**Visit note: end of line at a flat-pack factory**

They stack by hand and can't find people for it. They need a column palletizer with a gripper head, plus the powered roller tracks that bring packs in and take the pallet out. I expect to sell about 20 a year.

**Goods.** Card packs, 700 × 328 × 110 mm, 20 kg today; rate the head for 50 kg. The lids are loose, so a pack can't hang from its top. Packs arrive lengthwise on rollers 795 mm above the floor.

**Pallet.** 1,200 × 1,000 × 144 mm, leaving on rollers at 500 mm. A layer is three packs abreast across the 1,000 side and one crosswise. Nothing may overhang. Goods stand up to 1,600 mm high, and a loaded pallet weighs up to 1,200 kg. Card gives, so the stack's top may be 30 mm higher than reckoned. Three spare pallets, moved by fork, need a place.

**Rate.** 250 packs an hour.

**Room.** 6 × 5 m of floor, including everything that swings. The roof is at 4.5 m. The floor takes 2.5 t of machine.

**Supply.** 400 V three-phase, 7.5 kW; air at 6 bar. There is card dust everywhere.

**Safety.** If current or air fails, neither arm nor pack may drop. Cleaners work underneath, so the arm must also be blocked mechanically.

**Later.** Our finger gripper for bags must fit, with its own hose pack: flange ISO 9409-1-125-6-M10.

**Money.** €60,000 to build, without the control cabinet.

**Our shop.** We are a plate and sheet-metal shop that also turns and mills. The mill travels about a metre, and two fitters assemble everything.

# The design

## What the pallet asks of the reach

With the pallet in front of the column, its nearest edge lies 682 mm from the slew axis and its farthest corner 1,859. A wrist that travels from 600 to 1,900 covers all of it, and the pick place at 1,596.

The lowest pack sits at 644 mm (500 + 144). With the full 1,600 of goods, the top one sits at 2,134 and must pass over its neighbours' tops at 2,244, so the lift needs a little over 1,600 mm. I give it 2,200.

Trolley, wrist and gripper come to about 87 kg (estimate). With 50 kg of payload, 137 kg hangs at full reach. Carriage and arm add about 217 kg, so the lift carries some 354 kg.

## Choices weighed

| Question | Chosen | Rejected, and why |
|---|---|---|
| Layout | Slewing column, lifting arm, trolley in the arm | Gantry with a rigid mast: bridge at about 3.1 m plus 1.6 m of mast makes 4.7 m, under a 4.5 m roof |
| Lift | Two toothed belts | Ball screw: 0.8 m/s at 40 mm lead needs 1,200 rpm; a 40 mm screw 2.9 m long whirls below 1,000 |
| Grip | One fixed bare blade, one moving jaw | Suction: loose lids. Two lined jaws: 6 + 3 = 9 mm, too thick for the gap |
| Long rail seats | Epoxy poured against a ground master | Milling: 2,760 mm of rail, a metre of travel; sending columns out works against the cost aim |

## Setting a pack down beside its neighbour

Three packs take 984 of the pallet's 1,000 mm, which leaves two gaps of 8. The front jaw is therefore a 6 mm stainless blade that locates the pack and goes down into the gap. The rubber-lined rear jaw opens away from the row. Between them they take 233 to 413 mm.

A 63 mm cylinder pulls (63² − 20²) × π/4 × 0.6 = 1,680 N, about 1,550 after friction. Rubber at 0.5 and steel at 0.3 hold 1,240 N, 2.5 times the weight of 50 kg. A check valve in the gripping port keeps the jaw shut without air.

The gripper hangs on four sprung rods that yield 35 mm, and sensors respond after about 12.

## Force on each axis

All four servos have brakes and run at 3,000 rpm at full axis speed.

| Axis | Drive | Need | Available |
|---|---|---|---|
| Slew, 90°/s | 2 kW, 200:1 through pinion and ring | 810 kg m² (estimate) × 2.6 rad/s² = 2,100 N m | 3,000 peak |
| Lift, 0.8 m/s | 4 kW, 25:1, 400 mm a turn | 354 × 9.81 = 3,470 N to hold | 4,690 rated, 9,000 peak |
| Radial, 1 m/s | 1 kW, 10:1, 200 mm a turn | 137 × 1.57² × 1.9 = 640 N outward while slewing | 955 rated |
| Wrist, 180°/s | 0.6 kW, 100:1 | about 6 kg m² × 15 rad/s² = 90 N m | 200 peak |

The arm is two lipped channels of 4 mm plate, 330 high. Its load bends it by 1,344 N × 1.67 m = 2.2 kN m, about 5 MPa. The depth comes from the wrist motor, whose top stands 280 mm above the arm's underside.

Size-35 rails guide the lift and size-25 rails the trolley. Lift blocks 345 mm apart carry roughly 6 kN each at rest.

## Stopping and blocking the arm

At full reach and speed the slew holds about 1,000 J (estimate), while two buffers take 340. So a safety sensor at 125° drops the brake if the arm is still above 45°/s. The brake takes 12 × 200 × 0.47 rad = 1,130 J before the stop at 152°. At 45°/s only a quarter of the energy, 250 J, is left for the buffers.

The lift brake holds 26 N m against 8.8. For work underneath, a 16 mm pin goes from the carriage into a slotted rail, with a slot every 200 mm.

## Roller tracks

Each track has folded side frames, bought rollers, one chain and one 0.37 kW gearmotor; a single drive per track serves the cost aim. At 150 pitch a pallet stands on eight rollers. With a rolling resistance of 0.05, 1,200 kg needs 590 N, or 18 N m at the rollers and 29 at the drive, against 45 rated. Four corner guides hold the spare pallets.

## Twenty a year from plate

No piece justifies a mould or casting pattern at this volume. Parts are cut, folded and welded, and milling is kept to short seats, bores and small parts.

| Pieces | Material | Process |
|---|---|---|
| Base, column, arm | S235, 4 to 25 mm | Laser, fold, weld |
| Turntable, base top, column foot | S235 | Laser, drill; seats milled |
| Rail bars, stops, guide tubes | S235 | Sawn, drilled |
| Track frames, legs | S235, 3 and 4 mm | Laser, fold |
| Covers | DC01, 2 mm; aluminium 5052 on the gripper | Laser, fold |
| Trolley, gripper plates and bars | Aluminium 6061 | Laser or saw, drill, mill |
| Neck, spring bushes | Aluminium 6061 | Turned |
| Jaws | Stainless 304, 6 mm | Laser, joggle |
| Pinion | 16MnCr5 | Turned, hobbed, hardened |
| Shafts | C45 | Turned or ground bar, keyways milled |
| Jaw lining | NBR | Cut from sheet |

Servos, gearboxes, slewing ring, rails, belts, bearings, cylinder, bellows and cable chains are bought. The arm's rails sit on picked shims, which take up what its welded webs stray.

## Cables and hoses

They enter at the base. Those for the slewing part rise through the slewing ring and twist between two tie bars. One chain leads to the arm and another to the trolley. Hose and bus cable pass down the wrist's 36 mm bore. A bracket on the trolley takes the finger gripper's hose pack.

## Assembly and service

1. Anchor the base, fit ring and turntable, and crane on the column.
2. Fit the slew drive and set its backlash with the sliding plate.
3. Fit the lift rails, drive and carriage, then arm and trolley.
4. Hang the gripper; lay cables; fit bellows and covers.
5. Level the tracks.

Plugged holes and a base hatch reach the ring's bolts. The lift's belt clamps are reached from behind with the arm at its lowest. Whether two fitters can assemble twenty a year isn't shown; the first machine must be timed.

## Check against the brief

Four changes aren't yet in the model that follows: a wrist reducer with a stronger bearing, with the trolley and arm to hold it; dampers for the slew, with their dog, stop block and screws; a blade backed lower down; and a layer centred along the pallet. All hold up its release.

| Target | Verdict |
|---|---|
| 50 kg | Grip met at rest, 2.5 times; to be tested in motion. Wrist bearing not met yet: about 840 N m of tilt in the hardest braking, and on the trolley's buffers, which stop 1 m/s in 22 mm, 22.7 m/s² × 66 kg m of tool and payload = 1,500, against 849 allowed. A reducer with a stronger bearing must be chosen, reckoned for the slew's new dampers too; trolley and arm must grow to hold it, and it adds weight at the tip |
| 250 packs/h (14.4 s) | To be tested; travel at full speed takes about 6 s for the top layer |
| 1,600 stack | Met; a pack's underside reaches 1,931 above the pallet |
| No overhang | To be tested, with the time it takes; a row laid with the blade's two gaps fills exactly 1,000, so any error would overhang. The gripper can't get behind the row on the column's side, so the control sets each row 8 mm farther out, then pushes it together from the far side with the blade's outer face: 3 × 328 = 984, which leaves 8 at each edge. Lengthwise, row and crosswise pack take 700 + 8 + 328 = 1,036 of 1,200, but the row is drawn flush with the pallet's end at the stop; the pattern must move 82 inward |
| Stack 30 mm high | To be tested; the mount yields 35, but the pack slips in the jaws first: at 30 the springs press with 4 × 6.9 N/mm × 47 mm = 1,300 N and the gripper weighs about 500 (estimate), together 1,800 against 1,240 of grip, or 790 at 4 bar. So a distance sensor on the gripper reads each pack's top, 64 mm below it, as the jaws let go, since the next held pack hides it. In the next layer the lift stops at the highest top read there. The jaws' tips stand 10 above a pack's underside, so an error under 10 keeps them off the layer below |
| 1,200 kg pallet | Drive met, 29 of 45 N m; rollers to be tested at 150 kg each |
| Rollers at 795 and 500 | Met; axle height plus radius is 770 + 25 and 757 + 38 = 795, and 470 + 30 = 500 |
| Three spare pallets | Met; 432 high in guides of 478 |
| 6 × 5 m | Met, about 5.4 × 4.4 |
| 4.5 m roof | Met, 4.07 |
| 2.5 t | Met by estimate, 2.0 |
| 7.5 kW | To be tested; 8.7 kW of motors would draw too much together, so the control caps the four servos at 5.4 kW in all. With 1.1 for the tracks, at an efficiency of 0.88 (estimate), that draws 7.4. The cap costs time, which belongs in the test of the rate |
| Air at 6 bar | Met; the grip is sized at 6 |
| No drop, blocked arm | Brakes, check valve and pin provided; to be tested |
| Dust | Bellows and sealed blocks; to be tested |
| Bag gripper | Flange met, with its screws, dowel and 80 mm recess; the neck is turned to the standard's 160 across, as one of 150 would leave the gripper's flange unsupported for 5 mm all round. Hose pack to be tested on its bracket |
| €60,000 | Not costed; folded plate, poured seats and single track drives serve it, but bought parts and shop hours must be priced before release |

Three weak spots stay open. The blade has 1 mm of play on each side, yet its tip bends about 1.3 mm at full grip. For 20 kg packs the cabinet's regulator is therefore set to 4 bar: 1,680 × 4/6 − 130 = 990 N bends the tip 0.8 mm, and the 790 N of grip is 4 times the weight. The pressure switch is set to three quarters of the regulator's pressure, here 3 bar. For 50 kg the full bend remains and presses on the neighbour, so the blade's backing bar, which ends 104 mm above the neighbours' tops, must reach lower, and the joggle with it. Slew safety depends on sensors and brake, not on buffers alone. Dampers that take the full 1,000 J, and the push of a motor that still drives, must replace these buffers; dog, stop block and screws have to be worked out for their force, and the swing may end earlier. The jaws can descend to 385 mm, below the tops of the spare-pallet guides at 478, so the control must keep them above 600 there, a limit still to be programmed and tested.

design.py (build123d, millimetres) builds the pieces and their assembly, and ends with product, the parts list, where each made piece names the folder of its shop programs. Its other words: bodies: what moves as one, the first standing still; joins: how the copies of a body hold; joints: a tree, each at 0 in the pose drawn; stops: copies that meet at the end of a range; couples: gears, screws, belts and cables; springs: their two ends; cables: drawn only; order: each copy with the way it comes from, and how far; show: about six seconds of the product at work; stands: false if it is held, hung or bolted down; mounted: what a wall, door or bench holds; slings: cloth or cord fast to two bodies; yearly: how many are made in a year; spec: the ratings, loads, sizes and flows of such a product; drives: what moves each axis; tools: tool points with their payload; tolerances: datums, sizes and fits that matter, by piece. Part 1 of 6:

FILE: design.py
"""Four-axis column palletizer with a plate gripper, its pallet conveyor, pick table and infeed."""
import math
from collections import defaultdict, namedtuple
from contextlib import contextmanager
from functools import cache

from build123d import *


# ================================================================ sizes
# The origin lies on the floor, on the slew axis. The robot's links are drawn with the arm along -y.

SLEW, ARM_Z, REACH, WRIST = -4, 3335, 985, 64
SLEW_RANGE = (-150, 150)
OVERTRAVEL = 10  # from the end of the working stroke to the buffer
ARM_Z_RANGE = (1235 - OVERTRAVEL, 3435 + OVERTRAVEL)
REACH_RANGE = (600 - OVERTRAVEL, 1900 + OVERTRAVEL)
YIELD, JAW_STROKE = 35, 180

CLEAR = {3: 3.4, 4: 4.5, 5: 5.5, 6: 6.6, 8: 9, 10: 11, 12: 13.5, 16: 17.5, 20: 22}  # ISO 273 clearance holes
SLIP = 0.04  # a sliding fit, taken off the shaft
LEAD_IN = 1  # the chamfer of a large pilot
CLINCH_D = 8.7  # the hole of a self-clinching nut M6, wherever sheet is too thin to tap
SMALL_WAY, LARGE_WAY = 50, 80  # holes that take a cable bush


def grid(us, vs):
    return [(u, v) for u in us for v in vs]


def row(first, pitch, count):
    return tuple(first + pitch * k for k in range(count))


def both(size):
    return (-size, size)


def polar(radius, angle):
    return (radius * math.cos(math.radians(angle)), radius * math.sin(math.radians(angle)))


def circle_of(d, count, first=0):
    return [polar(d / 2, first + 360 * k / count) for k in range(count)]


def shifted(points, du, dv):
    return [(u + du, v + dv) for u, v in points]


# Base
BASE_X, BASE_Y, BASE_CORNER, BASE_WALL, BASE_LEDGE = 460, 365, 150, 8, 8
FLOOR_T, FLOOR_REAR = 20, 530
BASE_TOP_Z, BASE_TOP_T, SEAT = 306, 25, 4
BASE_RIB_X, BASE_RIB_T = 300, 10
INNER_ANCHORS = grid(both(385), both(280))
ANCHORS = INNER_ANCHORS + grid((-390, -130, 130, 390), (460,))  # M20
SOCKET_Z = 160
SIGNAL_OUTLET, POWER_OUTLET = grid(both(100), (250,))  # the conveyors' sensor leads and motor cables leave apart
BASE_HATCH_AT, BASE_HATCH, BASE_HATCH_SCREWS = (190, 163), (220, 230), grid(both(100), both(105))
SOCKET_SCREWS = grid(both(65), (SOCKET_Z - 25, SOCKET_Z + 25))
BASE_EARTH = (320, 60)
RELIEF_BAR, RELIEF_Y, RELIEF_Z = (20, 8), 280, 120  # the cables are tied to it, so that their twisting doesn't pull on the connector
TOOLING_HOLES = [(330, 170), (-330, -170)]

# Slew: four-point ball slewing ring with outside teeth
MODULE, RING_TEETH, PINION_TEETH, BACKLASH = 5, 136, 17, 0.3
RING_Z, RING_H, RING_STEP = BASE_TOP_Z + BASE_TOP_T - SEAT, 54, 9
RING_BORE, RACE_D, RING_FOOT_D, RING_COUNTERBORE = 500, 580, 660, (20, 13)
OUTER_CIRCLE, INNER_CIRCLE, ACCESS_D = 624, 536, 22
OUTER_BOLTS, INNER_BOLTS = circle_of(OUTER_CIRCLE, 24, 7.5 + SLEW), circle_of(INNER_CIRCLE, 24, 7.5)
# Slewing brings each outer bolt under one of two holes in the column's foot, and each inner bolt over one of two in the base, which its hatch leads to
OUTER_ACCESS, INNER_ACCESS = circle_of(OUTER_CIRCLE, 24, 7.5), [polar(INNER_CIRCLE / 2, a) for a in (30, 105)]
FOOT_ACCESS = OUTER_ACCESS[:7:6]
RACE_NIPPLES, TEETH_NIPPLE = [polar(INNER_CIRCLE / 2, a) for a in (0, 270)], polar(MODULE * RING_TEETH / 2, 195)
PINION_ANGLE = 170
PINION_RADIUS = MODULE * (RING_TEETH + PINION_TEETH) / 2
PINION_AT = polar(PINION_RADIUS, PINION_ANGLE)
PINION_D, PINION_H, PINION_BORE, PINION_RECESS = MODULE * (PINION_TEETH + 2), 74, 32, (42, 15)
END_WASHER = (41, 6)
TABLE_Z, TABLE_T, TABLE_R, LOBE_R = RING_Z + RING_STEP + RING_H - SEAT, 25, 360, 120
TABLE_TOOLING, TABLE_COUNTERBORE, PILOT_LAND = [(150, 100), (-150, -100)], (20, 12.5), 6
DRIVE_PLATE_T, DRIVE_PLATE_SCREWS, MESH_TRAVEL = 12, grid((-15, 30), both(102)), 2  # the slew drive slides this far each way, to set the backlash
GUARD_T, GUARD_H, GUARD_PLAY = 2, 70, 0.5
GUARD_SCREWS = [(0, a) for a in (-8, 8, -65, 65, -125, 125)] + [(1, 180)]  # on the disc or the lobe, degrees from the side away from the pinion
# At full reach and speed the slew carries about 1000 J. A safety sensor sees the dog at SLOW_SLEW: over 45 degrees a second there, the brake falls in,
# and its 2400 Nm take 1130 J before the stop. Under that speed at most 250 J reach the two buffers, which take 340.
SLOW_SLEW, STOP_SLEW, DOG_R, DOG = 125, 152, 186, (30, 104, 50)
DOG_SCREWS, DOG_DOWELS = grid((0,), (-38, 0, 38)), grid((0,), both(19))
SLEW_BUFFER, SLEW_BUFFER_RS, SLEW_BUFFER_Z = (50, 50), (160, 212), 27
STOP_BLOCK_YS, STOP_BLOCK_H = (150, 240), 50
SLEW_SENSOR_D, SLEW_SENSORS = 18, [polar(DOG_R, a - 90) for a in both(SLOW_SLEW)]

# Column, heights from the floor
FOOT_Z, FOOT_T, FOOT_R = TABLE_Z + TABLE_T, 20, 345
FOOT_CIRCLE, FOOT_FLAT, FOOT_SPIGOT, FOOT_TOOLING = 636, 292, (260, 5), grid(both(80), (-60,))
FOOT_BOLTS, FOOT_DOWEL = circle_of(FOOT_CIRCLE, 4, 30) + circle_of(FOOT_CIRCLE, 4, 60), (0, -FOOT_CIRCLE / 2)
COLUMN_Z, COLUMN_TOP = FOOT_Z + FOOT_T, 4043
COLUMN_X, SIDE_T, COLUMN_FRONT, COLUMN_BACK, EAR_Y = 220, 10, -130, 220, -165
INSIDE_X = COLUMN_X - SIDE_T
WALL_T, PARTITION_Y, BACK_PLATE_Y = 6, -20, 207
BULKHEAD_ZS = (1200, 2150, 3050)
CABLE_WAY, CABLE_WAY_D = (0, 55), 120
TIE_BAR, TIE_BAR_Z = (40, 10), 510  # the cables are tied here, and twist freely from there down to the bar in the base
DUCT_Z, COLUMN_EARTH = 600, (120, 640)
LIFTING_HOLE = (21, 3514)
HATCH_Y, HATCH_Z, HATCH_W, HATCH_H = 82, 660, 134, 240
HATCH_SCREWS = grid(both(57), both(110))
CHAIN_OUTLET = (60, 2030)
COVER_Y, COVER_T, COVER_GAP, SPACER_H = 270, 2, 20, 55
COVER_SCREWS = grid(both(150), (700, 1600, 2500, 3400))
HOOD_Z, HOOD_KNEE, HOOD_BACK, HOOD_T = 3555, 3645, 345, 2
HOOD_SCREWS = grid(both(COLUMN_X - 6), (-80, 180))
BELLOWS_X, BELLOWS_Y, BELLOWS_TOP, PLEATS, FRAME_T = 248, -238, 4063, 44, 3
PLEAT_X, PLEAT_Y, LOWER_WEB, UPPER_WEB = 245, -232, 35, 31  # the pleats' middle line, and the cloth from fold to fold: 7 % is spare at the buffers
HANGER_SCREWS = grid(both(COLUMN_X - SIDE_T / 2), (-156, -141))

# Lift: size-35 profile rails, 34 wide, M8 at 80 pitch; two AT10 belts
Guide = namedtuple("Guide", "rail_w rail_h height block_w block_l holes screw tapped")
GUIDE_35 = Guide(34, 29, 55, 70, 112, 50, 8, 12)
GUIDE_25 = Guide(23, 22, 40, 48, 84, 35, 6, 8)
LIFT_RAIL_X, LIFT_RAIL_Z, LIFT_RAIL_L = 172, 1015, 2760
LIFT_RAIL_HOLES = row(20, 80, 35)
BAR_W, BAR_T, BED_T, BED_SHOULDER = 70, 20, 3, (6, 4)
SHAFT_Y, SHAFT_Z, IDLER_Z = -95, 3830, 560
SHAFT_D, JOURNAL_D, SHOULDER_X, SHAFT_X, LIFT_KEY = 40, 30, 168, 207, (12, 8, 250)  # each bearing can slide 2 toward its shoulder
BEARING_BOLTS = grid(both(41.5), both(41.5))  # flange bearing UCF206
BELT_PITCH, BELT_T, CORD = 10, 2.2, 0.9  # AT10: the back, and the cords' height above the pulley
LIFT_TEETH, LIFT_BELT_W, LIFT_BELT_X = 40, 50, 98
TORQUE_ARM_Z, TORQUE_BOLTS, TORQUE_RUBBER = -85, grid(both(90), (110,)), (40, 16, 20)  # from the shaft, on which the gearbox hangs
DECK_T, DECK_Z = 10, SHAFT_Z + TORQUE_ARM_Z - TORQUE_RUBBER[2]
LUG_Z, LUG_T, JACK_X = 630, 12, 186
# At full speed the arm, its load and the rotor bring 330 J to the lower buffer, which takes 390 in an emergency and gives 27; the rails run on for 17 more
BUFFER_BEAM, BUFFER_Y, BUFFER_D, BUFFER_H = (60, 40), -100, 65, 60
# For work under the arm or on its drive, a pin in the carriage goes into one of the lock rail's slots
LOCK_RAIL, LOCK_RAIL_T, LOCK_RAIL_ZS, LOCK_SLOT, LOCK_ZS = (80, 45), 6, (1330, 3480), (40, 18), row(1405, 200, 11)
LOCK_PIN_D, LOCK_STROKE, LOCK_THREAD = 16, 20, 24

# Carriage and arm, heights from the arm's underside
CARRIAGE_X, CARRIAGE_T, CARRIAGE_ZS = 238, 25, (-185, 334)
CARRIAGE_COUNTERBORE = (15, 11)
CARRIAGE_BACK = COLUMN_FRONT - GUIDE_35.height
CARRIAGE_Y = CARRIAGE_BACK - CARRIAGE_T
LIFT_BLOCKS = grid(both(LIFT_RAIL_X), (-110, 235))
BLOCK_SCREWS = [p for at in LIFT_BLOCKS for p in shifted(grid(both(GUIDE_35.holes / 2), both(GUIDE_35.holes / 2)), *at)]
CLAMP_Z, CLAMP_L, CLAMP_W = 70, 160, 76
CLAMP_SCREWS = grid(both(31), (-60, 0, 60))
STOP_LUG_Z, STOP_LUG_W, STOP_LUG_L = 70, 80, 115
STOP_LUG_SCREWS = shifted(grid((-27, 0, 27), both(27)), 0, STOP_LUG_Z)
SKIRT_T, SKIRT_SCREWS = 2, (-150, 70, 295)
FRAME_SCREWS = grid((-110, 0, 110), (CARRIAGE_Y + 14,))
ROOT_X, ROOT_T = 232, 20
ROOT_Y = CARRIAGE_Y - ROOT_T
ROOT_BOLTS = grid(both(172), (31, 228))  # the lower pair lies behind the channels' lips
ROOT_DOWELS, ARM_EARTH = grid(both(172), (100,)), (-185, 165)
ARM_END, ARM_H, ARM_X, WEB_X, ARM_T, ARM_LIP = -2040, 330, 215, 125, 4, 58
WEB_IN = WEB_X - ARM_T
END_T, CAP_Y, CAP_DEPTH, CAP_T = 8, -2060, 45, 2
CAP_SCREWS = grid(both(170), (-2026,))
SIGHT_HOLES, SIGHT_D = [(-1908, 140), (-612, 140)], 56
GUSSET_T, GUSSET_TIP, GUSSET_DROP = 5, -495, 135
HAND_HOLE = ((-120, 120), (-1240, -800))
LID_SCREWS = grid(both(90), (-1255, -785))
TIE_Y, TIE_T, TIE_H = -460, 20, 75
ARM_INLET = (-440, 262)

# Radial: size-25 profile rails, 23 wide, tapped M6 from below at a pitch made to order; one AT10 belt
ARM_RAIL_Z, ARM_RAIL_Y, ARM_RAIL_L = 100, -462, 1576
ARM_RAIL_HOLES = row(21, 73, 22)
SHIM_T, SHIM = 2, (110, 22)  # the welded webs stray by 1: each shim is picked, in steps of 0.05, for the gap that the trolley leaves there
ARM_TEETH, ARM_BELT_W, ARM_BELT_X, PULLEY_Z = 20, 32, -90, 195
DRIVE_Y, IDLER_Y, PAD_T = -330, -1982, 10
FORK_T, FORK_GAP, FORK_SCREWS = 8, 44, grid((0,), both(18))
TRAY_X, TRAY_YS, SHELF_YS, TRAY_Z = 32, (-1870, -950), (-850, -670), 148

# Trolley, from the top of its plate on the wrist axis
TROLLEY_Z, TROLLEY_X, TROLLEY_Y, TROLLEY_T = -20, 130, 190, 15
CHEEK_T, CHEEK_H, CHEEK_Y, ARM_BLOCK_Y = 12, 155, 104, 56
ARM_RAIL_X = WEB_IN - SHIM_T
CHEEK_X = ARM_RAIL_X - GUIDE_25.height
CHEEK_BLOCK_SCREWS = [p for y in both(ARM_BLOCK_Y) for p in shifted(grid(both(GUIDE_25.holes / 2), both(GUIDE_25.holes / 2)), y, ARM_RAIL_Z - TROLLEY_Z)]
CHEEK_SCREWS, CROSS_SCREWS, CROSS_END_SCREWS = (-88, -68, 68, 88), both(60), (28, 65)
CHEEK_ARCH, CROSS_ARCH, ARCH_H = 58, 53, 18  # cheeks and walls bridge the reducer's flange
CROSS_Y, CROSS_H = 83, 78
ARM_BUFFER_Z, ARM_BUFFER_D, ARM_BUFFER_L = 48, 50, 47  # it takes 140 J against the trolley's 100, and gives 22; the rails run on for 8 more
POST_SCREWS = (-20, 4)
BELT_BLOCK_SCREWS, BLOCK_COUNTERBORE, ARM_CLAMP_Y = row(-16, 36, 4), (11, 7), 92
ARM_CLAMP_SCREWS = grid(both(21.5), row(-54, 36, 4))
REDUCER_D, REDUCER_SCREWS, OUTPUT_Z = 145, [polar(80, a) for a in row(-45, 30, 10)], -22  # no screw lies under the motor
REDUCER_BORE, WRIST_MOTOR_AT = 36, (0, -55)  # hose and bus cable go down the wrist axis, and only twist
HOSE_ANGLE, HOSE_SCREWS = 235, (160, 190)
HOME_AT, SWITCH_SCREWS = (112, 120), grid((0,), (-25, -9))  # the home sensor runs under the arm's tie at the inner end of the stroke

# Wrist and gripper, from the tool flange: ISO 9409-1-125-6-M10
NECK_D, NECK_H, NECK_RECESS, NECK_PILOT = 160, 45, (80, 25), (60, 5)
OUTPUT_SCREWS, NECK_COUNTERBORE = circle_of(104, 12, 15), (15, 12)
FLANGE_SCREWS, FLANGE_DOWEL = circle_of(125, 6, 30), (62.5, 0)
BRACKET_X, BRACKET_Y, BRACKET_T, RING_SEAT = 185, 95, 15, 10
ROD_X, ROD_Y = 138, 140
YIELD_SENSOR_AT = (-ROD_X, 88)  # a rod's washer rises past its end, 2.5 away, after about 12 of yield
BUSH_BLOCK, BUSH_BLOCK_CORNER, BUSH_GRIP = (100, 345, 36), 25, 0.03
BUSH_BLOCK_SCREWS = grid(both(25), both(60))
BUSH_D, BUSH_FLANGE, ROD_D, ROD_FOOT = 28, (50, 17), 20, (28, 8)
# Each bush runs on inside its spring, and its two liners stand 122 apart. With the corner of the open jaw 386 off the axis, friction (0.1) takes 63 % of the push
BUSH_TUBE_D, LINER_D, LINER_L = 30, 23, 20
ROD_PLAY = 0.1  # taken off the rod: the upper liner closes where its bush is pressed into the block
SPRING_D, SPRING_WIRE, SPRING_FREE, SPRING_COILS = 40, 4, 150, 7
TRAY_SIZE, TRAY_CORNER, TRAY_BOTTOM, TRAY_T, BAND_H, BAND_T = (666, 376), 108, -213, 12, 80, 2
BUSH_Z = -BRACKET_T - BUSH_BLOCK[2]
SPRING_L = BUSH_Z - BUSH_FLANGE[1] - TRAY_BOTTOM - TRAY_T
BUSH_ENDS = (ROD_FOOT[1] + YIELD - SPRING_L - BUSH_FLANGE[1], BUSH_BLOCK[2] - 1)
BAND_SCREWS = (-200, -30, 30, 200)
UPRIGHT_X, UPRIGHT_T, UPRIGHT_W, UPRIGHT_SCREWS = 75, 20, 240, (-95, 0, 95)
UPRIGHT_WINDOW = (48, 64, 30)
BEAM_X, BEAM_Y, BEAM_Z, BEAM_H, BEAM_T, GRIP_DECK_T = 320, 130, -413, 100, 2, 12
BEAM_SCREWS = (-280, -120, 120, 280)
BUS_X, BUS_SCREWS = -285, both(65)
VALVE_SCREWS = grid(both(20), both(95))
BOSS, BOSS_Z, BOSS_HOLE, BOSS_SCREWS = (80, 12, 36), 80, 16, both(28)
BOSS_SCREW_DEPTH = 8.5  # blind, from the back
GAUGE_AT, GAUGE_SCREWS = (-105, 76), grid(both(15), (0,))  # the pressure switch on the beam's end
EYE_X, EYE_Z, EYE_BRACKET_T, EYE_SCREWS = -250, -580, 5, both(12.7)  # the eye looks down on a held pack from 64, and measures from 50

# Jaws, from the underside of the gripper's deck. The front jaw is a fixed, bare blade that locates the pack and goes down beside its neighbour; the rear jaw clamps
JAW_T, JAW_TOP, JAW_TOP_W, JAW_W, JAW_NOTCH, JAW_SHOULDER, JAW_JOGGLE, JAW_INSET = 6, -3, 565, 490, (45, 210, -85), -120, (-150, -190), 22
FRONT_JAW_H, REAR_JAW_H, PAD_THICK, PAD_H = 350, 315, 3, 110
JAW_BAR_Y, JAW_BAR_T, JAW_BAR_ZS = 120, 20, (-146, -26)
JAW_FACE = JAW_BAR_Y + JAW_BAR_T - JAW_INSET
JAW_SCREWS, REAR_JAW_SCREWS = grid((-225, -150, -70, 70, 150, 225), (-133,)), grid((-228, 0, 228), (-45,))
JAW_ARM, FIXED_ARM_XS, FIXED_ARM_END, SLIDING_ARM_END = (50, 44), (-246, 0, 246), -30, -115
FIXED_ARM_BOLTS, FIXED_ARM_SCREWS, SLIDING_ARM_SCREWS = (-92, -42), (-13, -33), grid(both(13), both(12))
FIXED_ARM_SCREW_DEPTH = 18  # blind, short of the first bolt
JAW_RAIL_X, JAW_RAIL_L, JAW_RAIL_HOLES, JAW_BLOCK_Y = 170, 270, row(15, 60, 5), -90  # size-25 profile rails, tapped M6 from below
SLIDING_ARM_Z = -GUIDE_25.height - JAW_ARM[1] / 2
CYLINDER_BORE, CYLINDER_HALF, CYLINDER_Z, CYLINDER_SCREWS = 63, 37.5, -105, grid(both(28.25), both(28.25))  # ISO 21287
HOSE_WAY, EYE_WAY = (0, 35), (-265, 60)

# Cable chains: width, height, outside radius of the loop, pitch of the cross bars
Chain = namedtuple("Chain", "w h radius pitch screw")
LIFT_CHAIN, ARM_CHAIN = Chain(100, 35, 135, 50, 6), Chain(50, 25, 70, 30, 4)
CHAIN_WALL, CHAIN_END_T, CHAIN_END_L, PIVOT_D = 1.5, 3, 30, 10
LIFT_CHAIN_X, LIFT_CHAIN_TOP, LIFT_CHAIN_FIXED, LIFT_CHAIN_MOVING = -325, 3890, 2210, 250
TROUGH_Y, TROUGH_T, TROUGH_ZS = ROOT_Y - CHAIN_END_T - LIFT_CHAIN.h + 2 * LIFT_CHAIN.radius + CHAIN_END_T, 3, (2160, 3500)
TROUGH_SCREWS = grid((TROUGH_Y + 40,), row(2230, 400, 4))
ARM_CHAIN_X, ARM_CHAIN_FIXED, ARM_CHAIN_LOOP, ARM_CHAIN_MOVING = 72, -1150, -1410, CROSS_Y - CHEEK_T / 2 + CHAIN_END_L / 2

# Servo motors and planetary gearboxes, by their catalogue sizes
Servo = namedtuple("Servo", "size length pilot pcd screw shaft shaft_l key")
SLEW_SERVO, LIFT_SERVO = (Servo(130, length, 110, 145, 8, 22, 50, (6, 6, 36)) for length in (240, 270))
RADIAL_SERVO, WRIST_SERVO = Servo(80, 160, 70, 90, 5, 19, 35, (6, 6, 22)), Servo(60, 170, 50, 70, 4, 14, 30, (5, 5, 18))
Planetary = namedtuple("Planetary", "servo length body flange flange_t bolts screw pilot pilot_l shoulder shaft shaft_l key")
SLEW_GEARBOX = Planetary(SLEW_SERVO, 270, 130, 164, 15, 70, 10, 110, 10, 14, PINION_BORE, 58, (10, 8, 50))
RADIAL_GEARBOX = Planetary(RADIAL_SERVO, 110, 80, 110, 10, 47, 6, 70, 12, 25, 20, 40, (6, 6, 32))
LIFT_GEARBOX_L, REDUCER_L = 155, 130

# Conveyors: ends, middle, half width over the webs, frame heights, lip, rollers, legs, drive shaft, the idlers' height over it, links of the chain
Conveyor = namedtuple("Conveyor", "name xs y half zs lip axle_z roller_d rollers legs leg_h drive idler_z links")
PALLET_CONVEYOR = Conveyor("Pallet", (-1890, 495), -1268, 647, (305, 514), 35, 470, 60, row(-1835, 150, 16), (-1847, -728, 391), 205, (-1615, 375), -5, 372)
PICK_TABLE = Conveyor("Pick", (790, 1890), -1046, 474, (565, 805), 0, 770, 50, row(836, 102, 8) + row(1608, 58, 5), (832, 1787), 463, (1054, 650), 7, 178)
INFEED = Conveyor("Infeed", (1875, 3090), -1043, 302, (575, 797), 20, 757, 76, row(1920, 102, 12), (1967, 2995), 463, (2138, 640), 3, 196)
CONVEYORS = (PALLET_CONVEYOR, PICK_TABLE, INFEED)
RAIL_T, RAIL_FLANGE = 3, 40
AXLE_D, ROLLER_NECK, ROLLER_IN = 14, 26, 53  # a roller drops in between the frames, and a screw holds each end of its axle
LEG_W, LEG_D, LEG_T, LEG_PLATE_T, LEG_BOLTS = 100, 60, 4, 10, grid(both(32), (-12,))
CROSS_TUBE = (80, 40, 3)
STRETCHER_H, STRETCHER_Z, STRETCHER_SCREWS = 106, 115, both(28)
SPROCKET_D, DRIVE_SPROCKET_D, CHAIN_W, CHAIN_H, CHAIN_IN = 38, 70, 12, 11, 21  # roller chain 08B
TOOTH_W, TOOTH_H = 7.2, 4  # the teeth stand this far between the chain's plates
CHAIN_IDLER_D, CHAIN_IDLER_X, CHAIN_TAKE_UP = 54, 80, (-8, 24)  # two idlers wrap the chain 115 degrees and more round the drive, and take up 46, nearly four links
NIP_GUARD_IN, NIP_GUARD_SCREW_Z, LID_IN = 50, 24, 61  # guard and lid close the chain in
KEEPER_W, KEEPER_GAP = 20, 2  # the bar that keeps the chain down on the rollers' sprockets
DRIVE_SHAFT_D, DRIVE_KEY, GEARMOTOR_W, GEARMOTOR_SCREWS = 25, (8, 7, 100), 150, grid(both(35), both(35))
OVAL_ANGLE, OVAL_BOLTS = -40, 99  # flange bearing UCFLE205, the pattern for M10
PALLET_SLOTS, INFEED_SLOT = grid((-1424, -266, 306), (372,)), (3050, 640)
END_PLATE_X, END_PLATE_DEPTH, END_SCREW_X, PALLET_TIE_X, TIE_SCREWS = 505, 50, 475, -1185, both(20)
STOP_X, STOP_H, STOP_SCREW_X, STOP_EYE_Y = 829, 92, 805, 60
GUIDE_HALF, GUIDE_SPAN, GUIDE_TOP = 202, (1852, 3082), 945
POST_XS, POST_W, POST_T, SLEEVE_Z, SLEEVE_L, GUIDE_ROD_L = (1957, 2787), 55, 10, 860, 180, 330
SLEEVE, GUIDE_ARM, ARM_PLATE_T, SLEEVE_SCREWS, ARM_PLATE_SCREWS = (40, 40, 4), (30, 30, 2), 10, grid((0,), (-70, 20)), both(33)
PALLET_SIZE, PACK_SIZE, PACK_GAP = (1200, 1000, 144), (700, 328, 110), JAW_T + 2  # three packs and two gaps for the blade fill the pallet's width, until the row is pushed together
PALLET_STOP, PALLET_GUIDE_W, PALLET_BAR_H = (90, 1160), 10, 12  # the pallet is loaded against a stop and a side guide, just above the rollers
PALLET_STOP_X = END_PLATE_X - 2 * RAIL_T - PALLET_STOP[0]
PALLET_AT, SPARE_PALLET_AT = (PALLET_STOP_X - PALLET_SIZE[0] / 2, PALLET_CONVEYOR.y + PALLET_CONVEYOR.half - LID_IN - PALLET_SIZE[1] / 2), (1480, 470)
PACKS_AT, PICK_AT = [(PALLET_STOP_X - PACK_SIZE[0] / 2, PALLET_AT[1] + k * PACK_SIZE[1]) for k in (-1, 0, 1)], (1180, -1075)
EYE_STAND_OUT, EYE_STAND_H = 64, 183  # from a slot in the pallet conveyor's frame to the height of the pallet's blocks
CORNER_W, CORNER_H, CORNER_T, CORNER_FOOT_T = 130, 470, 4, 8

# ================================================================ features

NORMALS = {"+x": (1, 0, 0), "-x": (-1, 0, 0), "+y": (0, 1, 0), "-y": (0, -1, 0), "+z": (0, 0, 1), "-z": (0, 0, -1)}
PLANES = {"x": Plane.YZ, "y": Plane.XZ, "z": Plane.XY}
ON_BASE = (Align.CENTER, Align.CENTER, Align.MIN)
CUT = Mode.SUBTRACT
ORIGIN = ((0, 0),)


def point(axis, at, u, v):
    """The point at that place along the axis; u and v are the other two coordinates, in the order x, y, z."""
    return {"x": (at, u, v), "y": (u, at, v), "z": (u, v, at)}[axis]


def spots(face, at, points=ORIGIN):
    """Places on a face such as "-y", each with its z pointing out of the face."""
    return [Plane(point(face[1], at, u, v), PLANES[face[1]].x_dir, NORMALS[face]).location for u, v in points]


def outline(*corners):
    """A polygon; a corner (u, v, r) is rounded."""
    with BuildSketch() as sketch:
        turning = sum(a[0] * b[1] - b[0] * a[1] for a, b in zip(corners, corners[1:] + corners[:1]))
        Polygon(*[c[:2] for c in corners[::1 if turning > 0 else -1]], align=None)
        for u, v, r in (c for c in corners if len(c) > 2 and c[2]):
            fillet(sketch.vertices().sort_by_distance((u, v, 0))[0], r)
    return sketch.sketch


def rect(us, vs, r=0):
    return outline((us[0], vs[0], r), (us[1], vs[0], r), (us[1], vs[1], r), (us[0], vs[1], r))


def slots(points, length, width, angle=0):
    with BuildSketch() as sketch:
        with Locations(*points):
            SlotOverall(length, width, rotation=angle)
    return sketch.sketch


def hexagons(across_flats, points=ORIGIN):
    with BuildSketch() as sketch:
        with Locations(*points):
            RegularPolygon(across_flats / 2, 6, major_radius=False)
    return sketch.sketch


def octagon(half, diagonal):
    k = diagonal * math.sqrt(2) - half
    return outline((half, -k), (half, k), (k, half), (-k, half), (-half, k), (-half, -k), (-k, -half), (k, -half))


def folded(t, r, *path):
    """The section of a folded sheet: one skin runs along the path, the metal lies to its left, and bends have the inside radius r."""
    ways = [(Vector(b) - Vector(a)).normalized() for a, b in zip(path, path[1:])]
    near, far = [], []
    for p, before, after in zip(path, ways[:1] + ways, ways + ways[-1:]):
        turn = before.cross(after).Z
        left = Vector(-before.Y - after.Y, before.X + after.X) * (t / (1 + before.dot(after)))
        radii = (0, 0) if abs(turn) < 1e-9 else (r + t, r) if turn > 0 else (r, r + t)
        near.append((*p, radii[0]))
        far.append((p[0] + left.X, p[1] + left.Y, radii[1]))
    return outline(*near, *far[::-1])


def wrapped(wheels, extra=0):
    """What a taut band encloses round the wheels (u, v, radius), listed counter-clockwise; a wheel of negative radius presses on it from outside."""
    leaves = [math.degrees(math.atan2(b[1] - a[1], b[0] - a[0]) - math.acos((a[2] - b[2]) / math.dist(a[:2], b[:2]))) for a, b in zip(wheels, wheels[1:] + wheels[:1])]

    def on(wheel, angle):
        return shifted([polar(wheel[2] + extra, angle)], *wheel[:2])[0]

    with BuildSketch() as sketch:
        with BuildLine():
            for wheel, after, comes, goes in zip(wheels, wheels[1:] + wheels[:1], leaves[-1:] + leaves, leaves):
                ThreePointArc(on(wheel, comes), on(wheel, comes + (goes - comes) % math.copysign(360, wheel[2]) / 2), on(wheel, goes))
                Line(on(wheel, goes), on(after, goes))
        make_face()
    return sketch.sketch


def involute_wheel(teeth, smooth, hole):
    """Teeth of MODULE at 20 degrees, the first on +x."""
    pitch = MODULE * teeth / 2
    base, root, tip = pitch * math.cos(math.radians(20)), pitch - 1.25 * MODULE, pitch + MODULE

    def half_angle(r):
        roll = math.acos(min(1, base / r))
        rounding = smooth * 0.38 * MODULE * (1 - math.sqrt(1 - max(0, 1 - (r - root) / (0.66 * MODULE)) ** 2))  # the hob's tip rounds the root
        return math.degrees((math.pi * MODULE - BACKLASH) / (4 * pitch) + math.tan(math.radians(20)) - math.radians(20) - math.tan(roll) + roll + rounding / r)

    radii = [root + (tip - root) * f for f in ((0, 0.02, 0.07, 0.16, 0.3, 0.45, 0.6, 0.8, 1) if smooth else (0, 0.55, 1))]
    with BuildSketch() as sketch:
        with BuildLine():
            for middle in (360 * k / teeth for k in range(teeth)):
                up, down = ([polar(r, middle + side * half_angle(r)) for r in radii] for side in (-1, 1))
                following = polar(root, middle + 360 / teeth - half_angle(root))
                if smooth:
                    Spline(*up)
                    RadiusArc(up[-1], down[-1], -tip)
                    Spline(*down[::-1])
                    RadiusArc(down[0], following, -root)
                else:
                    Polyline(*up, *down[::-1], following)
        make_face()
        Circle(hole / 2, mode=CUT)
    return sketch.sketch


def slab(axis, span, sketch, mode=Mode.ADD):
    """Extrudes a sketch along the axis over the span."""
    extrude(Pos(point(axis, span[0], 0, 0)) * (PLANES[axis] * sketch), span[1] - span[0], NORMALS["+" + axis], mode=mode)


def block(xs, ys, zs, mode=Mode.ADD):
    with Locations((min(xs), min(ys), min(zs))):
        Box(*(abs(b - a) for a, b in (xs, ys, zs)), align=Align.MIN, mode=mode)


def disc(axis, span, d, points=ORIGIN, mode=Mode.ADD):
    with Locations(*spots("+" + axis, min(span), points)):
        Cylinder(d / 2, abs(span[1] - span[0]), align=ON_BASE, mode=mode)


def bore(axis, span, d, points=ORIGIN):
    disc(axis, span, d, points, CUT)


def countersink(face, at, points, screw):
    """The seat of an ISO 10642 head."""
    with Locations(*spots(face, at, points)):
        Cone(screw / 2, 1.12 * screw, 0.62 * screw, align=(Align.CENTER, Align.CENTER, Align.MAX), mode=CUT)


def turned(profile):
    """Revolves the profile (radius, z) about z."""
    revolve(Plane.XZ * outline(*profile), Axis.Z)


def pilot_seat(face, at, inside, outside, deep, rim):
    """A flat ring-shaped seat about z, with a lead-in on its rim or else on the spigot inside it."""
    out, r, big = NORMALS[face][2], inside / 2, outside / 2
    mouth = [(big, at - out * LEAD_IN), (big + LEAD_IN, at), (r, at)] if rim else [(big, at), (r - LEAD_IN, at), (r, at - out * LEAD_IN)]
    revolve(Plane.XZ * outline((r, at - out * deep), (big, at - out * deep), *mouth), Axis.Z, mode=CUT)


def flange(a, b, out, up, t, r, high):
    """Folds a flange from the edge a to b of a sheet's outside skin: it bends away along out, and stands up by high."""
    across = Plane(a, out, Vector(out).cross(Vector(up)))
    extrude(across * folded(t, r, (-t, 0), (r + t, 0), (r + t, high)), math.dist(a, b), Vector(b) - Vector(a))


def pan(half_x, half_z, depth, t):
    """A sheet across y with four flanges toward +y; the sizes are inside ones."""
    x, z = half_x - t, half_z - t
    block(both(x), (0, t), both(z))
    for side in both(1):
        flange((side * x, 0, -z + 1), (side * x, 0, z - 1), (side, 0, 0), (0, 1, 0), t, t, depth)
        flange((-x + 1, 0, side * z), (x - 1, 0, side * z), (0, 0, side), (0, 1, 0), t, t, depth)


def key_depth(d, key):
    """DIN 6885: from the axis to the floor of the shaft's keyway, and to the roof of the hub's."""
    floor = d / 2 - {5: 3, 6: 3.5, 7: 4, 8: 5}[key[1]]
    return floor, floor + key[1] + 0.3


def keyseat(d, key, middle):
    """The keyway, toward +x, of a shaft along z."""
    slab("x", (key_depth(d, key)[0], d), slots([(0, middle)], key[2], key[0], 90), CUT)


def keyed_bore(d, key, span):
    bore("z", span, d)
    block((0, key_depth(d, key)[1]), both(key[0] / 2), span, CUT)


def threads(face, at, points, d, depth, male=False, fine=None):
    """Threads that run into a face of a bought part, or stand out of it."""
    pitch = fine or {3: 0.5, 4: 0.7, 5: 0.8, 6: 1, 8: 1.25, 10: 1.5, 12: 1.75, 16: 2}[d]
    end = at + depth * (1 if (face[0] == "+") == male else -1)
    return [{"male": male, "d": d, "pitch": pitch, "from": point(face[1], at, *p), "to": point(face[1], end, *p)} for p in points]


def tap(listed):
    with Locations(*[Plane(t["from"], z_dir=Vector(t["to"]) - Vector(t["from"])).location for t in listed]):
        Cylinder(listed[0]["d"] / 2, math.dist(listed[0]["from"], listed[0]["to"]), align=ON_BASE, mode=CUT)


def pulley_r(teeth):
    return teeth * BELT_PITCH / math.tau - CORD


# ================================================================ base and slew

def make_floor_plate():
    x, y, r = BASE_X + BASE_LEDGE, BASE_Y + BASE_LEDGE, BASE_CORNER + BASE_LEDGE
    with BuildPart() as piece:
        slab("z", (0, FLOOR_T), outline((-x, -y, r), (x, -y, r), (x, FLOOR_REAR, 40), (-x, FLOOR_REAR, 40)))
        slab("z", (0, FLOOR_T), rect(both(210), both(270), 60), CUT)
        bore("z", (0, FLOOR_T), CLEAR[20], ANCHORS)
    return piece.part


def base_wall():
    slab("z", (0, BASE_TOP_Z - FLOOR_T), folded(BASE_WALL, BASE_CORNER - BASE_WALL, (BASE_X, 0), (BASE_X, BASE_Y), (-BASE_X, BASE_Y), (-BASE_X, 0)))


def make_base_front_wall():
    with BuildPart() as piece:
        base_wall()
        bore("y", (BASE_Y - BASE_WALL, BASE_Y), SMALL_WAY, shifted([SIGNAL_OUTLET, POWER_OUTLET], 0, -FLOOR_T))
    return piece.part


def make_base_rear_wall():
    wall = (BASE_Y - BASE_WALL, BASE_Y)
    with BuildPart() as piece:
        base_wall()
        slab("y", wall, rect(both(55), (SOCKET_Z - FLOOR_T - 30, SOCKET_Z - FLOOR_T + 30), 8), CUT)  # the connector's opening
        slab("y", wall, Pos(BASE_HATCH_AT[0], BASE_HATCH_AT[1] - FLOOR_T) * rect(*(both(s / 2 - 25) for s in BASE_HATCH), 15), CUT)
        bore("y", wall, 6, shifted(SOCKET_SCREWS + shifted(BASE_HATCH_SCREWS, *BASE_HATCH_AT), 0, -FLOOR_T))
    return piece.part


def make_base_hatch():
    with BuildPart() as piece:
        slab("y", (0, COVER_T), rect(*(both(s / 2) for s in BASE_HATCH), 6))
        bore("y", (0, COVER_T), CLEAR[6], BASE_HATCH_SCREWS)
    return piece.part


@cache
def make_base_rib():
    height, thick = BASE_TOP_Z - FLOOR_T, both(BASE_RIB_T / 2)
    with BuildPart() as piece:
        block(thick, both(BASE_Y - BASE_WALL - 5), (0, height))
        bore("x", thick, 150, grid(both(150), (height / 2,)))
        bore("x", thick, 6, [BASE_EARTH])
    return piece.part


def make_strain_relief_bar():
    with BuildPart() as piece:
        block(both(BASE_RIB_X - BASE_RIB_T / 2), both(RELIEF_BAR[0] / 2), (-RELIEF_BAR[1], 0))
    return piece.part


def make_base_top():
    plate = (0, BASE_TOP_T)
    with BuildPart() as piece:
        slab("z", plate, rect(both(BASE_X + BASE_LEDGE), both(BASE_Y + BASE_LEDGE), BASE_CORNER + BASE_LEDGE))
        pilot_seat("+z", BASE_TOP_T, RACE_D - 10, RING_FOOT_D + 0.2, SEAT, rim=True)  # of the slewing ring
        bore("z", plate, 280)
        bore("z", plate, 12, OUTER_BOLTS)
        bore("z", plate, ACCESS_D, INNER_ACCESS)
        bore("z", plate, SLEW_SENSOR_D, SLEW_SENSORS)
        bore("z", plate, 50, INNER_ANCHORS)
        bore("z", plate, CLEAR[6], TOOLING_HOLES)
    return piece.part


TABLE_BOLTS, TABLE_DOWELS = shifted(DOG_SCREWS, 0, -DOG_R), shifted(DOG_DOWELS, 0, -DOG_R)
GEARBOX_BOLTS = grid(both(SLEW_GEARBOX.bolts), both(SLEW_GEARBOX.bolts))
TABLE_WHEELS = [(0, 0, TABLE_R), (*PINION_AT, LOBE_R)]


def guard_places(extra):
    """The guard's screws, extra outside the turntable's rim."""
    ways = [(TABLE_WHEELS[k], PINION_ANGLE + 180 + angle) for k, angle in GUARD_SCREWS]
    return [Plane((*shifted([polar(r + extra, a)], x, y)[0], TABLE_T / 2), z_dir=(*polar(1, a), 0)).location for (x, y, r), a in ways]


def make_turntable():
    plate = (0, TABLE_T)
    with BuildPart() as piece:
        slab("z", plate, wrapped(TABLE_WHEELS))
        pilot_seat("-z", 0, RING_BORE - 0.2, RACE_D + 2, SEAT, rim=False)  # of the inner ring
        bore("z", plate, FOOT_SPIGOT[0] - 2)
        bore("z", (TABLE_T - PILOT_LAND, TABLE_T), FOOT_SPIGOT[0])
        bore("z", plate, 12, INNER_BOLTS + shifted(DRIVE_PLATE_SCREWS, *PINION_AT))
        bore("z", plate, ACCESS_D, OUTER_ACCESS + RACE_NIPPLES)
        bore("z", plate, 6, [TEETH_NIPPLE])
        bore("z", plate, CLEAR[12], TABLE_BOLTS)
        bore("z", (TABLE_T - TABLE_COUNTERBORE[1], TABLE_T), TABLE_COUNTERBORE[0], TABLE_BOLTS)
        bore("z", plate, 10, [*TABLE_DOWELS, FOOT_DOWEL])
        bore("z", plate, 16, FOOT_BOLTS)
        bore("z", plate, PINION_D + 4 * MESH_TRAVEL, [PINION_AT])
        bore("z", plate, CLEAR[6], TABLE_TOOLING)
        with Locations(*guard_places(-14)):
            Cylinder(3, 15, align=ON_BASE, mode=CUT)
    return piece.part


def make_drive_plate():
    """It carries the slew gearbox, and slides on the turntable toward the ring."""
    plate, x, y = (0, DRIVE_PLATE_T), SLEW_GEARBOX.flange / 2 - MESH_TRAVEL, 118
    with BuildPart() as piece:
        slab("z", plate, outline((x, -y, 8), (x, y, 8), (-32, y, 8), (-x, x, 8), (-x, -x, 8), (-32, -y, 8)))
        bore("z", plate, SLEW_GEARBOX.pilot)
        bore("z", plate, SLEW_GEARBOX.screw, GEARBOX_BOLTS)
        slab("z", plate, slots(DRIVE_PLATE_SCREWS, CLEAR[12] + 2 * MESH_TRAVEL, CLEAR[12], PINION_ANGLE), CUT)
    return piece.part


def make_gear_guard():
    band = (TABLE_T - GUARD_H, TABLE_T)
    with BuildPart() as piece:
        slab("z", band, wrapped(TABLE_WHEELS, GUARD_PLAY + GUARD_T))
        slab("z", band, wrapped(TABLE_WHEELS, GUARD_PLAY), CUT)
        slab("z", band, outline((0, 0), polar(400, PINION_ANGLE + 179.7), polar(400, PINION_ANGLE + 180.3)), CUT)
        with Locations(*guard_places(-1)):
            Cylinder(CLEAR[6] / 2, 4, align=ON_BASE, mode=CUT)
    return piece.part


def make_pinion():
    with BuildPart() as piece:
        slab("z", (0, PINION_H), involute_wheel(PINION_TEETH, smooth=True, hole=PINION_BORE))
        keyed_bore(PINION_BORE, SLEW_GEARBOX.key, (0, PINION_H))
        bore("z", (0, PINION_RECESS[1]), PINION_RECESS[0])
        with Locations((0, 0, PINION_H - 1)):
            Cone(PINION_BORE / 2, PINION_BORE / 2 + 1, 1, align=ON_BASE, mode=CUT)
    return piece.part


def make_end_washer():
    with BuildPart() as piece:
        disc("z", (0, END_WASHER[1]), END_WASHER[0])
        bore("z", (0, END_WASHER[1]), CLEAR[12])
    return piece.part


def make_stop_dog():
    with BuildPart() as piece:
        block(both(DOG[0] / 2), both(DOG[1] / 2), (-DOG[2], 0))
        bore("z", (-28, 0), 12, DOG_SCREWS)
        bore("z", (-DOG[2], 0), 10, DOG_DOWELS)
    return piece.part


STOP_GAP, STOP_SLANT = DOG[0] / 2 + SLEW_BUFFER[1], 180 - STOP_SLEW


def stop_half_width(y):
    return y * math.tan(math.radians(STOP_SLANT)) - STOP_GAP / math.cos(math.radians(STOP_SLANT))


def slew_buffers(side):
    """Their seats on the stop block; the dog meets both squarely."""
    return [Rot(0, 0, side * STOP_SLEW) * at for at in spots("-x" if side > 0 else "+x", side * STOP_GAP, [(-r, SLEW_BUFFER_Z) for r in SLEW_BUFFER_RS])]


def make_stop_block():
    near, far = ((stop_half_width(y), y) for y in STOP_BLOCK_YS)
    with BuildPart() as piece:
        slab("z", (0, STOP_BLOCK_H), outline(near, far, (-far[0], far[1]), (-near[0], near[1])))
        with Locations(*slew_buffers(-1), *slew_buffers(1)):
            Cylinder(4, 12, align=(Align.CENTER, Align.CENTER, Align.MAX), mode=CUT)
    return piece.part


# ================================================================ column

def make_column_foot():
    (spigot_d, spigot_h), plate = FOOT_SPIGOT, (-FOOT_SPIGOT[1], FOOT_T)
    with BuildPart() as piece:
        disc("z", plate, 2 * FOOT_R)
        pilot_seat("-z", -spigot_h, spigot_d - 0.1, 2 * FOOT_R + 10, spigot_h, rim=False)  # faced after welding
        block((-FOOT_R, -FOOT_FLAT), both(FOOT_R), plate, CUT)  # room for the slew gearbox
        bore("z", plate, CABLE_WAY_D, [CABLE_WAY])
        bore("z", plate, CLEAR[16], FOOT_BOLTS)
        bore("z", plate, 10, [FOOT_DOWEL])
        bore("z", plate, ACCESS_D, FOOT_ACCESS + RACE_NIPPLES)
        bore("z", plate, CLEAR[6], FOOT_TOOLING)
    return piece.part


def make_cable_tie_bar():
    with BuildPart() as piece:
        block(both(INSIDE_X), (-TIE_BAR[1], 0), both(TIE_BAR[0] / 2))
    return piece.part


def column_side(side):
    """What both sides share, with the outside face on x = 0. Returns the span of the thickness."""
    thick, top_bolts = sorted((0, -side * SIDE_T)), shifted(BEARING_BOLTS, SHAFT_Y, SHAFT_Z)
    slab("x", thick, outline((EAR_Y, COLUMN_Z), (COLUMN_BACK, COLUMN_Z), (COLUMN_BACK, COLUMN_TOP), (COLUMN_FRONT - 2, COLUMN_TOP), (COLUMN_FRONT - 2, BELLOWS_TOP), (EAR_Y, BELLOWS_TOP),
                             (EAR_Y, SHAFT_Z - 54), (COLUMN_FRONT, SHAFT_Z - 70), (COLUMN_FRONT, IDLER_Z + 130), (EAR_Y, IDLER_Z + 95)))
    bore("x", thick, 70, [(SHAFT_Y, SHAFT_Z)])
    bore("x", thick, CLEAR[10], top_bolts)
    countersink("+x" if side > 0 else "-x", 0, top_bolts, 10)
    slab("x", thick, slots(shifted(BEARING_BOLTS, SHAFT_Y, IDLER_Z), 27, CLEAR[10], 90), CUT)  # belt take-up
    bore("x", thick, 48, [LIFTING_HOLE])
    for top, screws in ((COLUMN_TOP, HOOD_SCREWS), (BELLOWS_TOP, HANGER_SCREWS)):
        bore("z", (top - 14, top), 5, [(x - side * COLUMN_X, y) for x, y in screws if x * side > 0])
    return thick


def make_column_right_side():
    with BuildPart() as piece:
        thick = column_side(1)
        slab("x", thick, rect((HATCH_Y - 47, HATCH_Y + 47), (HATCH_Z - 100, HATCH_Z + 100), 15), CUT)
        bore("x", thick, 5, shifted(HATCH_SCREWS, HATCH_Y, HATCH_Z))
    return piece.part


def make_column_left_side():
    with BuildPart() as piece:
        thick = column_side(-1)
        bore("x", thick, LARGE_WAY, [CHAIN_OUTLET])
        bore("x", thick, SMALL_WAY, [(HATCH_Y, HATCH_Z)])  # for the slew motor's cable
        bore("x", thick, 6, TROUGH_SCREWS)
    return piece.part


@cache
def make_rail_bar():
    with BuildPart() as piece:
        block(both(BAR_W / 2), (0, BAR_T), (0, LIFT_RAIL_L))
        bore("y", (0, BAR_T), GUIDE_35.screw, grid((LIFT_RAIL_X - INSIDE_X + BAR_W / 2,), LIFT_RAIL_HOLES))
    return piece.part


@cache
def make_rail_bed():
    """The rail's seat and shoulder; the rail stands on y = 0."""
    # No mill here has the travel for the rails' seats, so both beds are poured on the welded bars against one ground master, true to 0.02
    rail, (wide, high) = GUIDE_35.rail_w / 2, BED_SHOULDER
    with BuildPart() as piece:
        slab("z", (0, LIFT_RAIL_L), outline((-rail - wide, BED_T), (rail + wide, BED_T), (rail + wide, 0), (-rail, 0), (-rail, -high), (-rail - wide, -high)))
        bore("y", (0, BED_T), CLEAR[8], grid((0,), LIFT_RAIL_HOLES))
    return piece.part


def make_lock_rail():
    """A channel that stands on y = 0."""
    x, deep = LOCK_RAIL[0] / 2, LOCK_RAIL[1]
    with BuildPart() as piece:
        slab("z", LOCK_RAIL_ZS, folded(LOCK_RAIL_T, LOCK_RAIL_T, (-x, 0), (-x, -deep), (x, -deep), (x, 0)))
        slab("y", (-deep, 0), slots(grid((0,), LOCK_ZS), *LOCK_SLOT, 90), CUT)
    return piece.part


def clamp_windows():
    """With the arm on its lower buffer, a key reaches the belt clamps through these from behind."""
    z = ARM_Z_RANGE[0] + CLAMP_Z - COLUMN_Z
    for x in both(LIFT_BELT_X):
        slab("y", (0, WALL_T), rect((x - 45, x + 45), (z - CLAMP_L / 2, z + CLAMP_L / 2), 20), CUT)


def make_partition():
    with BuildPart() as piece:
        block(both(INSIDE_X), (0, WALL_T), (0, DECK_Z - DECK_T - COLUMN_Z))
        clamp_windows()
    return piece.part


def make_back_plate():
    with BuildPart() as piece:
        block(both(INSIDE_X), (0, WALL_T), (0, DECK_Z - DECK_T - COLUMN_Z))
        clamp_windows()
        bore("y", (0, WALL_T), LARGE_WAY, [(0, DUCT_Z - COLUMN_Z)])
        bore("y", (0, WALL_T), 6, shifted([*COVER_SCREWS, COLUMN_EARTH], 0, -COLUMN_Z))
    return piece.part


@cache
def make_bulkhead():
    with BuildPart() as piece:
        block(both(INSIDE_X), (PARTITION_Y + WALL_T, BACK_PLATE_Y), (0, WALL_T))
        slab("z", (0, WALL_T), slots([CABLE_WAY], 300, CABLE_WAY_D), CUT)
    return piece.part


def make_head_deck():
    with BuildPart() as piece:
        block(both(INSIDE_X), (PARTITION_Y, BACK_PLATE_Y + WALL_T), (-DECK_T, 0))
        bore("z", (-DECK_T, 0), 10, shifted(TORQUE_BOLTS, 0, SHAFT_Y))
    return piece.part


@cache
def make_buffer_beam():
    """It spans between the rail bars; the buffer stands on z = 0."""
    with BuildPart() as piece:
        block(both(INSIDE_X - BAR_W), both(BUFFER_BEAM[0] / 2), (-BUFFER_BEAM[1], 0))
        bore("z", (-20, 0), 12)
    return piece.part


@cache
def make_take_up_lug():
    with BuildPart() as piece:
        slab("z", (0, LUG_T), outline((INSIDE_X - JACK_X, -25), (INSIDE_X - JACK_X, 25), (-18, 25, 10), (-18, -25, 10)))
        bore("z", (0, LUG_T), 10)
    return piece.part

@cache
def make_lift_shaft():
    r, j = (SHAFT_D - SLIP) / 2, (JOURNAL_D - SLIP) / 2
    half = [(0, SHAFT_X), (j - 1, SHAFT_X), (j, SHAFT_X - 1), (j, SHOULDER_X), (r - 1, SHOULDER_X), (r, SHOULDER_X - 1)]
    with BuildPart() as piece:
        turned(half + [(u, -v) for u, v in half[::-1]])
        keyseat(SHAFT_D, LIFT_KEY, 0)
    return piece.part


def make_rear_cover():
    with BuildPart() as piece:
        slab("z", (COVER_GAP, HOOD_Z - COLUMN_Z - 2), folded(COVER_T, 2 * COVER_T, (COLUMN_X, COLUMN_BACK + 1), (COLUMN_X, COVER_Y), (-COLUMN_X, COVER_Y), (-COLUMN_X, COLUMN_BACK + 1)))
        bore("y", (COVER_Y - COVER_T, COVER_Y), CLEAR[6], shifted(COVER_SCREWS, 0, -COLUMN_Z))
    return piece.part


HOOD_PATH = shifted([(COVER_Y + 5, HOOD_Z), (HOOD_BACK, HOOD_KNEE), (HOOD_BACK, COLUMN_TOP + HOOD_T), (COLUMN_FRONT, COLUMN_TOP + HOOD_T)], 0, -HOOD_Z)


@cache
def make_hood_cheek():
    with BuildPart() as piece:
        slab("x", (0, HOOD_T), outline((COLUMN_FRONT, 0), HOOD_PATH[0], *((*p, 2 * HOOD_T) for p in HOOD_PATH[1:3]), HOOD_PATH[3]))
        slab("x", (0, HOOD_T), slots([(SHAFT_Y - 40, SHAFT_Z - HOOD_Z)], 162, 82), CUT)
    return piece.part


def make_hood_roof():
    top = COLUMN_TOP - HOOD_Z
    with BuildPart() as piece:
        slab("x", both(COLUMN_X), folded(HOOD_T, HOOD_T, *HOOD_PATH))
        bore("z", (top, top + HOOD_T), CLEAR[5], HOOD_SCREWS)
        slab("y", (HOOD_BACK - HOOD_T, HOOD_BACK), slots(grid(both(90), range(180, 400, 30)), 140, 8), CUT)  # vents of the lift motor
    return piece.part


def make_foot_hatch():
    with BuildPart() as piece:
        slab("x", (0, COVER_T), rect(both(HATCH_W / 2), both(HATCH_H / 2), 4))
        bore("x", (0, COVER_T), CLEAR[5], HATCH_SCREWS)
    return piece.part


def make_bellows_hanger():
    with BuildPart() as piece:
        slab("z", (0, FRAME_T), rect(both(BELLOWS_X), (BELLOWS_Y, COLUMN_FRONT), 3))
        bore("z", (0, FRAME_T), CLEAR[5], HANGER_SCREWS)
    return piece.part


def chain_screws(chain):
    return both(chain.w / 2 + chain.screw + 2.5)


TROUGH_NUTS = shifted(grid(chain_screws(LIFT_CHAIN), (CHAIN_END_L / 2,)), LIFT_CHAIN_X, LIFT_CHAIN_FIXED)


def make_chain_trough():
    outer = LIFT_CHAIN_X - LIFT_CHAIN.w / 2 - 20 + COLUMN_X
    with BuildPart() as piece:
        slab("z", (0, TROUGH_ZS[1] - TROUGH_ZS[0]), folded(TROUGH_T, TROUGH_T, (outer, 0), (0, 0), (0, 60)))
        bore("x", (-TROUGH_T, 0), CLEAR[6], shifted(TROUGH_SCREWS, -TROUGH_Y, -TROUGH_ZS[0]))
        bore("y", (0, TROUGH_T), CLINCH_D, shifted(TROUGH_NUTS, COLUMN_X, -TROUGH_ZS[0]))
    return piece.part


# ================================================================ carriage and arm

LIFT_BELT_Y = SHAFT_Y - pulley_r(LIFT_TEETH) - BELT_T
LIFT_CLAMP_SCREWS = [p for x in both(LIFT_BELT_X) for p in shifted(CLAMP_SCREWS, x, CLAMP_Z)]


def make_carriage_plate():
    """Its front face lies on y = 0."""
    thick = (0, CARRIAGE_T)
    with BuildPart() as piece:
        block(both(CARRIAGE_X), thick, CARRIAGE_ZS)
        slab("y", thick, rect(both(110), (180, 290), 25), CUT)
        bore("y", thick, CLEAR[8], BLOCK_SCREWS + STOP_LUG_SCREWS)
        bore("y", (0, CARRIAGE_COUNTERBORE[1]), CARRIAGE_COUNTERBORE[0], BLOCK_SCREWS + STOP_LUG_SCREWS)
        bore("y", thick, 8, LIFT_CLAMP_SCREWS)
        bore("y", thick, 16, ROOT_BOLTS)
        bore("y", thick, LOCK_THREAD, [(0, STOP_LUG_Z)])
        bore("y", thick, 12, ROOT_DOWELS)
        bore("y", thick, CLEAR[6], grid((0,), (-150, 150)))  # tooling holes
        for side in both(1):
            bore("x", (side * CARRIAGE_X, side * (CARRIAGE_X - 14)), 5, grid((CARRIAGE_T / 2,), SKIRT_SCREWS))
        for z, way in zip(CARRIAGE_ZS, (1, -1)):
            bore("z", (z, z + 14 * way), 5, shifted(FRAME_SCREWS, 0, -CARRIAGE_Y))
    return piece.part


@cache
def make_carriage_skirt():
    with BuildPart() as piece:
        block((0, SKIRT_T), (0, COLUMN_FRONT - CARRIAGE_Y), CARRIAGE_ZS)
        bore("x", (0, SKIRT_T), CLEAR[5], grid((CARRIAGE_T / 2,), SKIRT_SCREWS))
    return piece.part


@cache
def make_bellows_frame():
    with BuildPart() as piece:
        slab("z", (0, FRAME_T), rect(both(BELLOWS_X), (BELLOWS_Y, COLUMN_FRONT), 3))
        slab("z", (0, FRAME_T), rect(both(COLUMN_X + 4), (CARRIAGE_BACK, 0), 3), CUT)
        bore("z", (0, FRAME_T), CLEAR[5], FRAME_SCREWS)
    return piece.part


@cache
def make_belt_pad():
    thick = (0, LIFT_BELT_Y - CARRIAGE_BACK)
    with BuildPart() as piece:
        block(both(CLAMP_W / 2), thick, both(CLAMP_L / 2))
        bore("y", thick, CLEAR[8], CLAMP_SCREWS)
    return piece.part


def make_stop_lug():
    with BuildPart() as piece:
        block(both(STOP_LUG_W / 2), (0, STOP_LUG_L), both(STOP_LUG_W / 2))
        bore("y", (0, STOP_LUG_L), LOCK_PIN_D + 0.5)
        bore("y", (0, 20), 8, shifted(STOP_LUG_SCREWS, 0, -STOP_LUG_Z))
    return piece.part


def make_root_plate():
    """Its front face lies on y = 0; the ear on the left carries the cable chain."""
    thick, low, ear = (0, ROOT_T), -GUSSET_DROP - 10, LIFT_CHAIN_X - LIFT_CHAIN.w / 2 - 20
    with BuildPart() as piece:
        slab("y", thick, outline((-ROOT_X, low, 10), (ROOT_X, low, 10), (ROOT_X, CARRIAGE_ZS[1]), (-ROOT_X, CARRIAGE_ZS[1]), (-ROOT_X, LIFT_CHAIN_MOVING + 40, 10),
                                 (ear, LIFT_CHAIN_MOVING + 40, 10), (ear, LIFT_CHAIN_MOVING - 20, 10), (-ROOT_X, LIFT_CHAIN_MOVING - 20, 10)))
        slab("y", thick, rect(both(90), (30, 290), 30), CUT)
        bore("y", thick, CLEAR[16], ROOT_BOLTS)
        bore("y", thick, 6, [ARM_EARTH])
        bore("y", thick, 12, ROOT_DOWELS)
        bore("y", thick, LIFT_CHAIN.screw, shifted(grid(chain_screws(LIFT_CHAIN), (CHAIN_END_L / 2,)), LIFT_CHAIN_X, LIFT_CHAIN_MOVING))
    return piece.part


ARM_RAIL_SCREWS = [(ARM_RAIL_Y - s, ARM_RAIL_Z) for s in ARM_RAIL_HOLES]
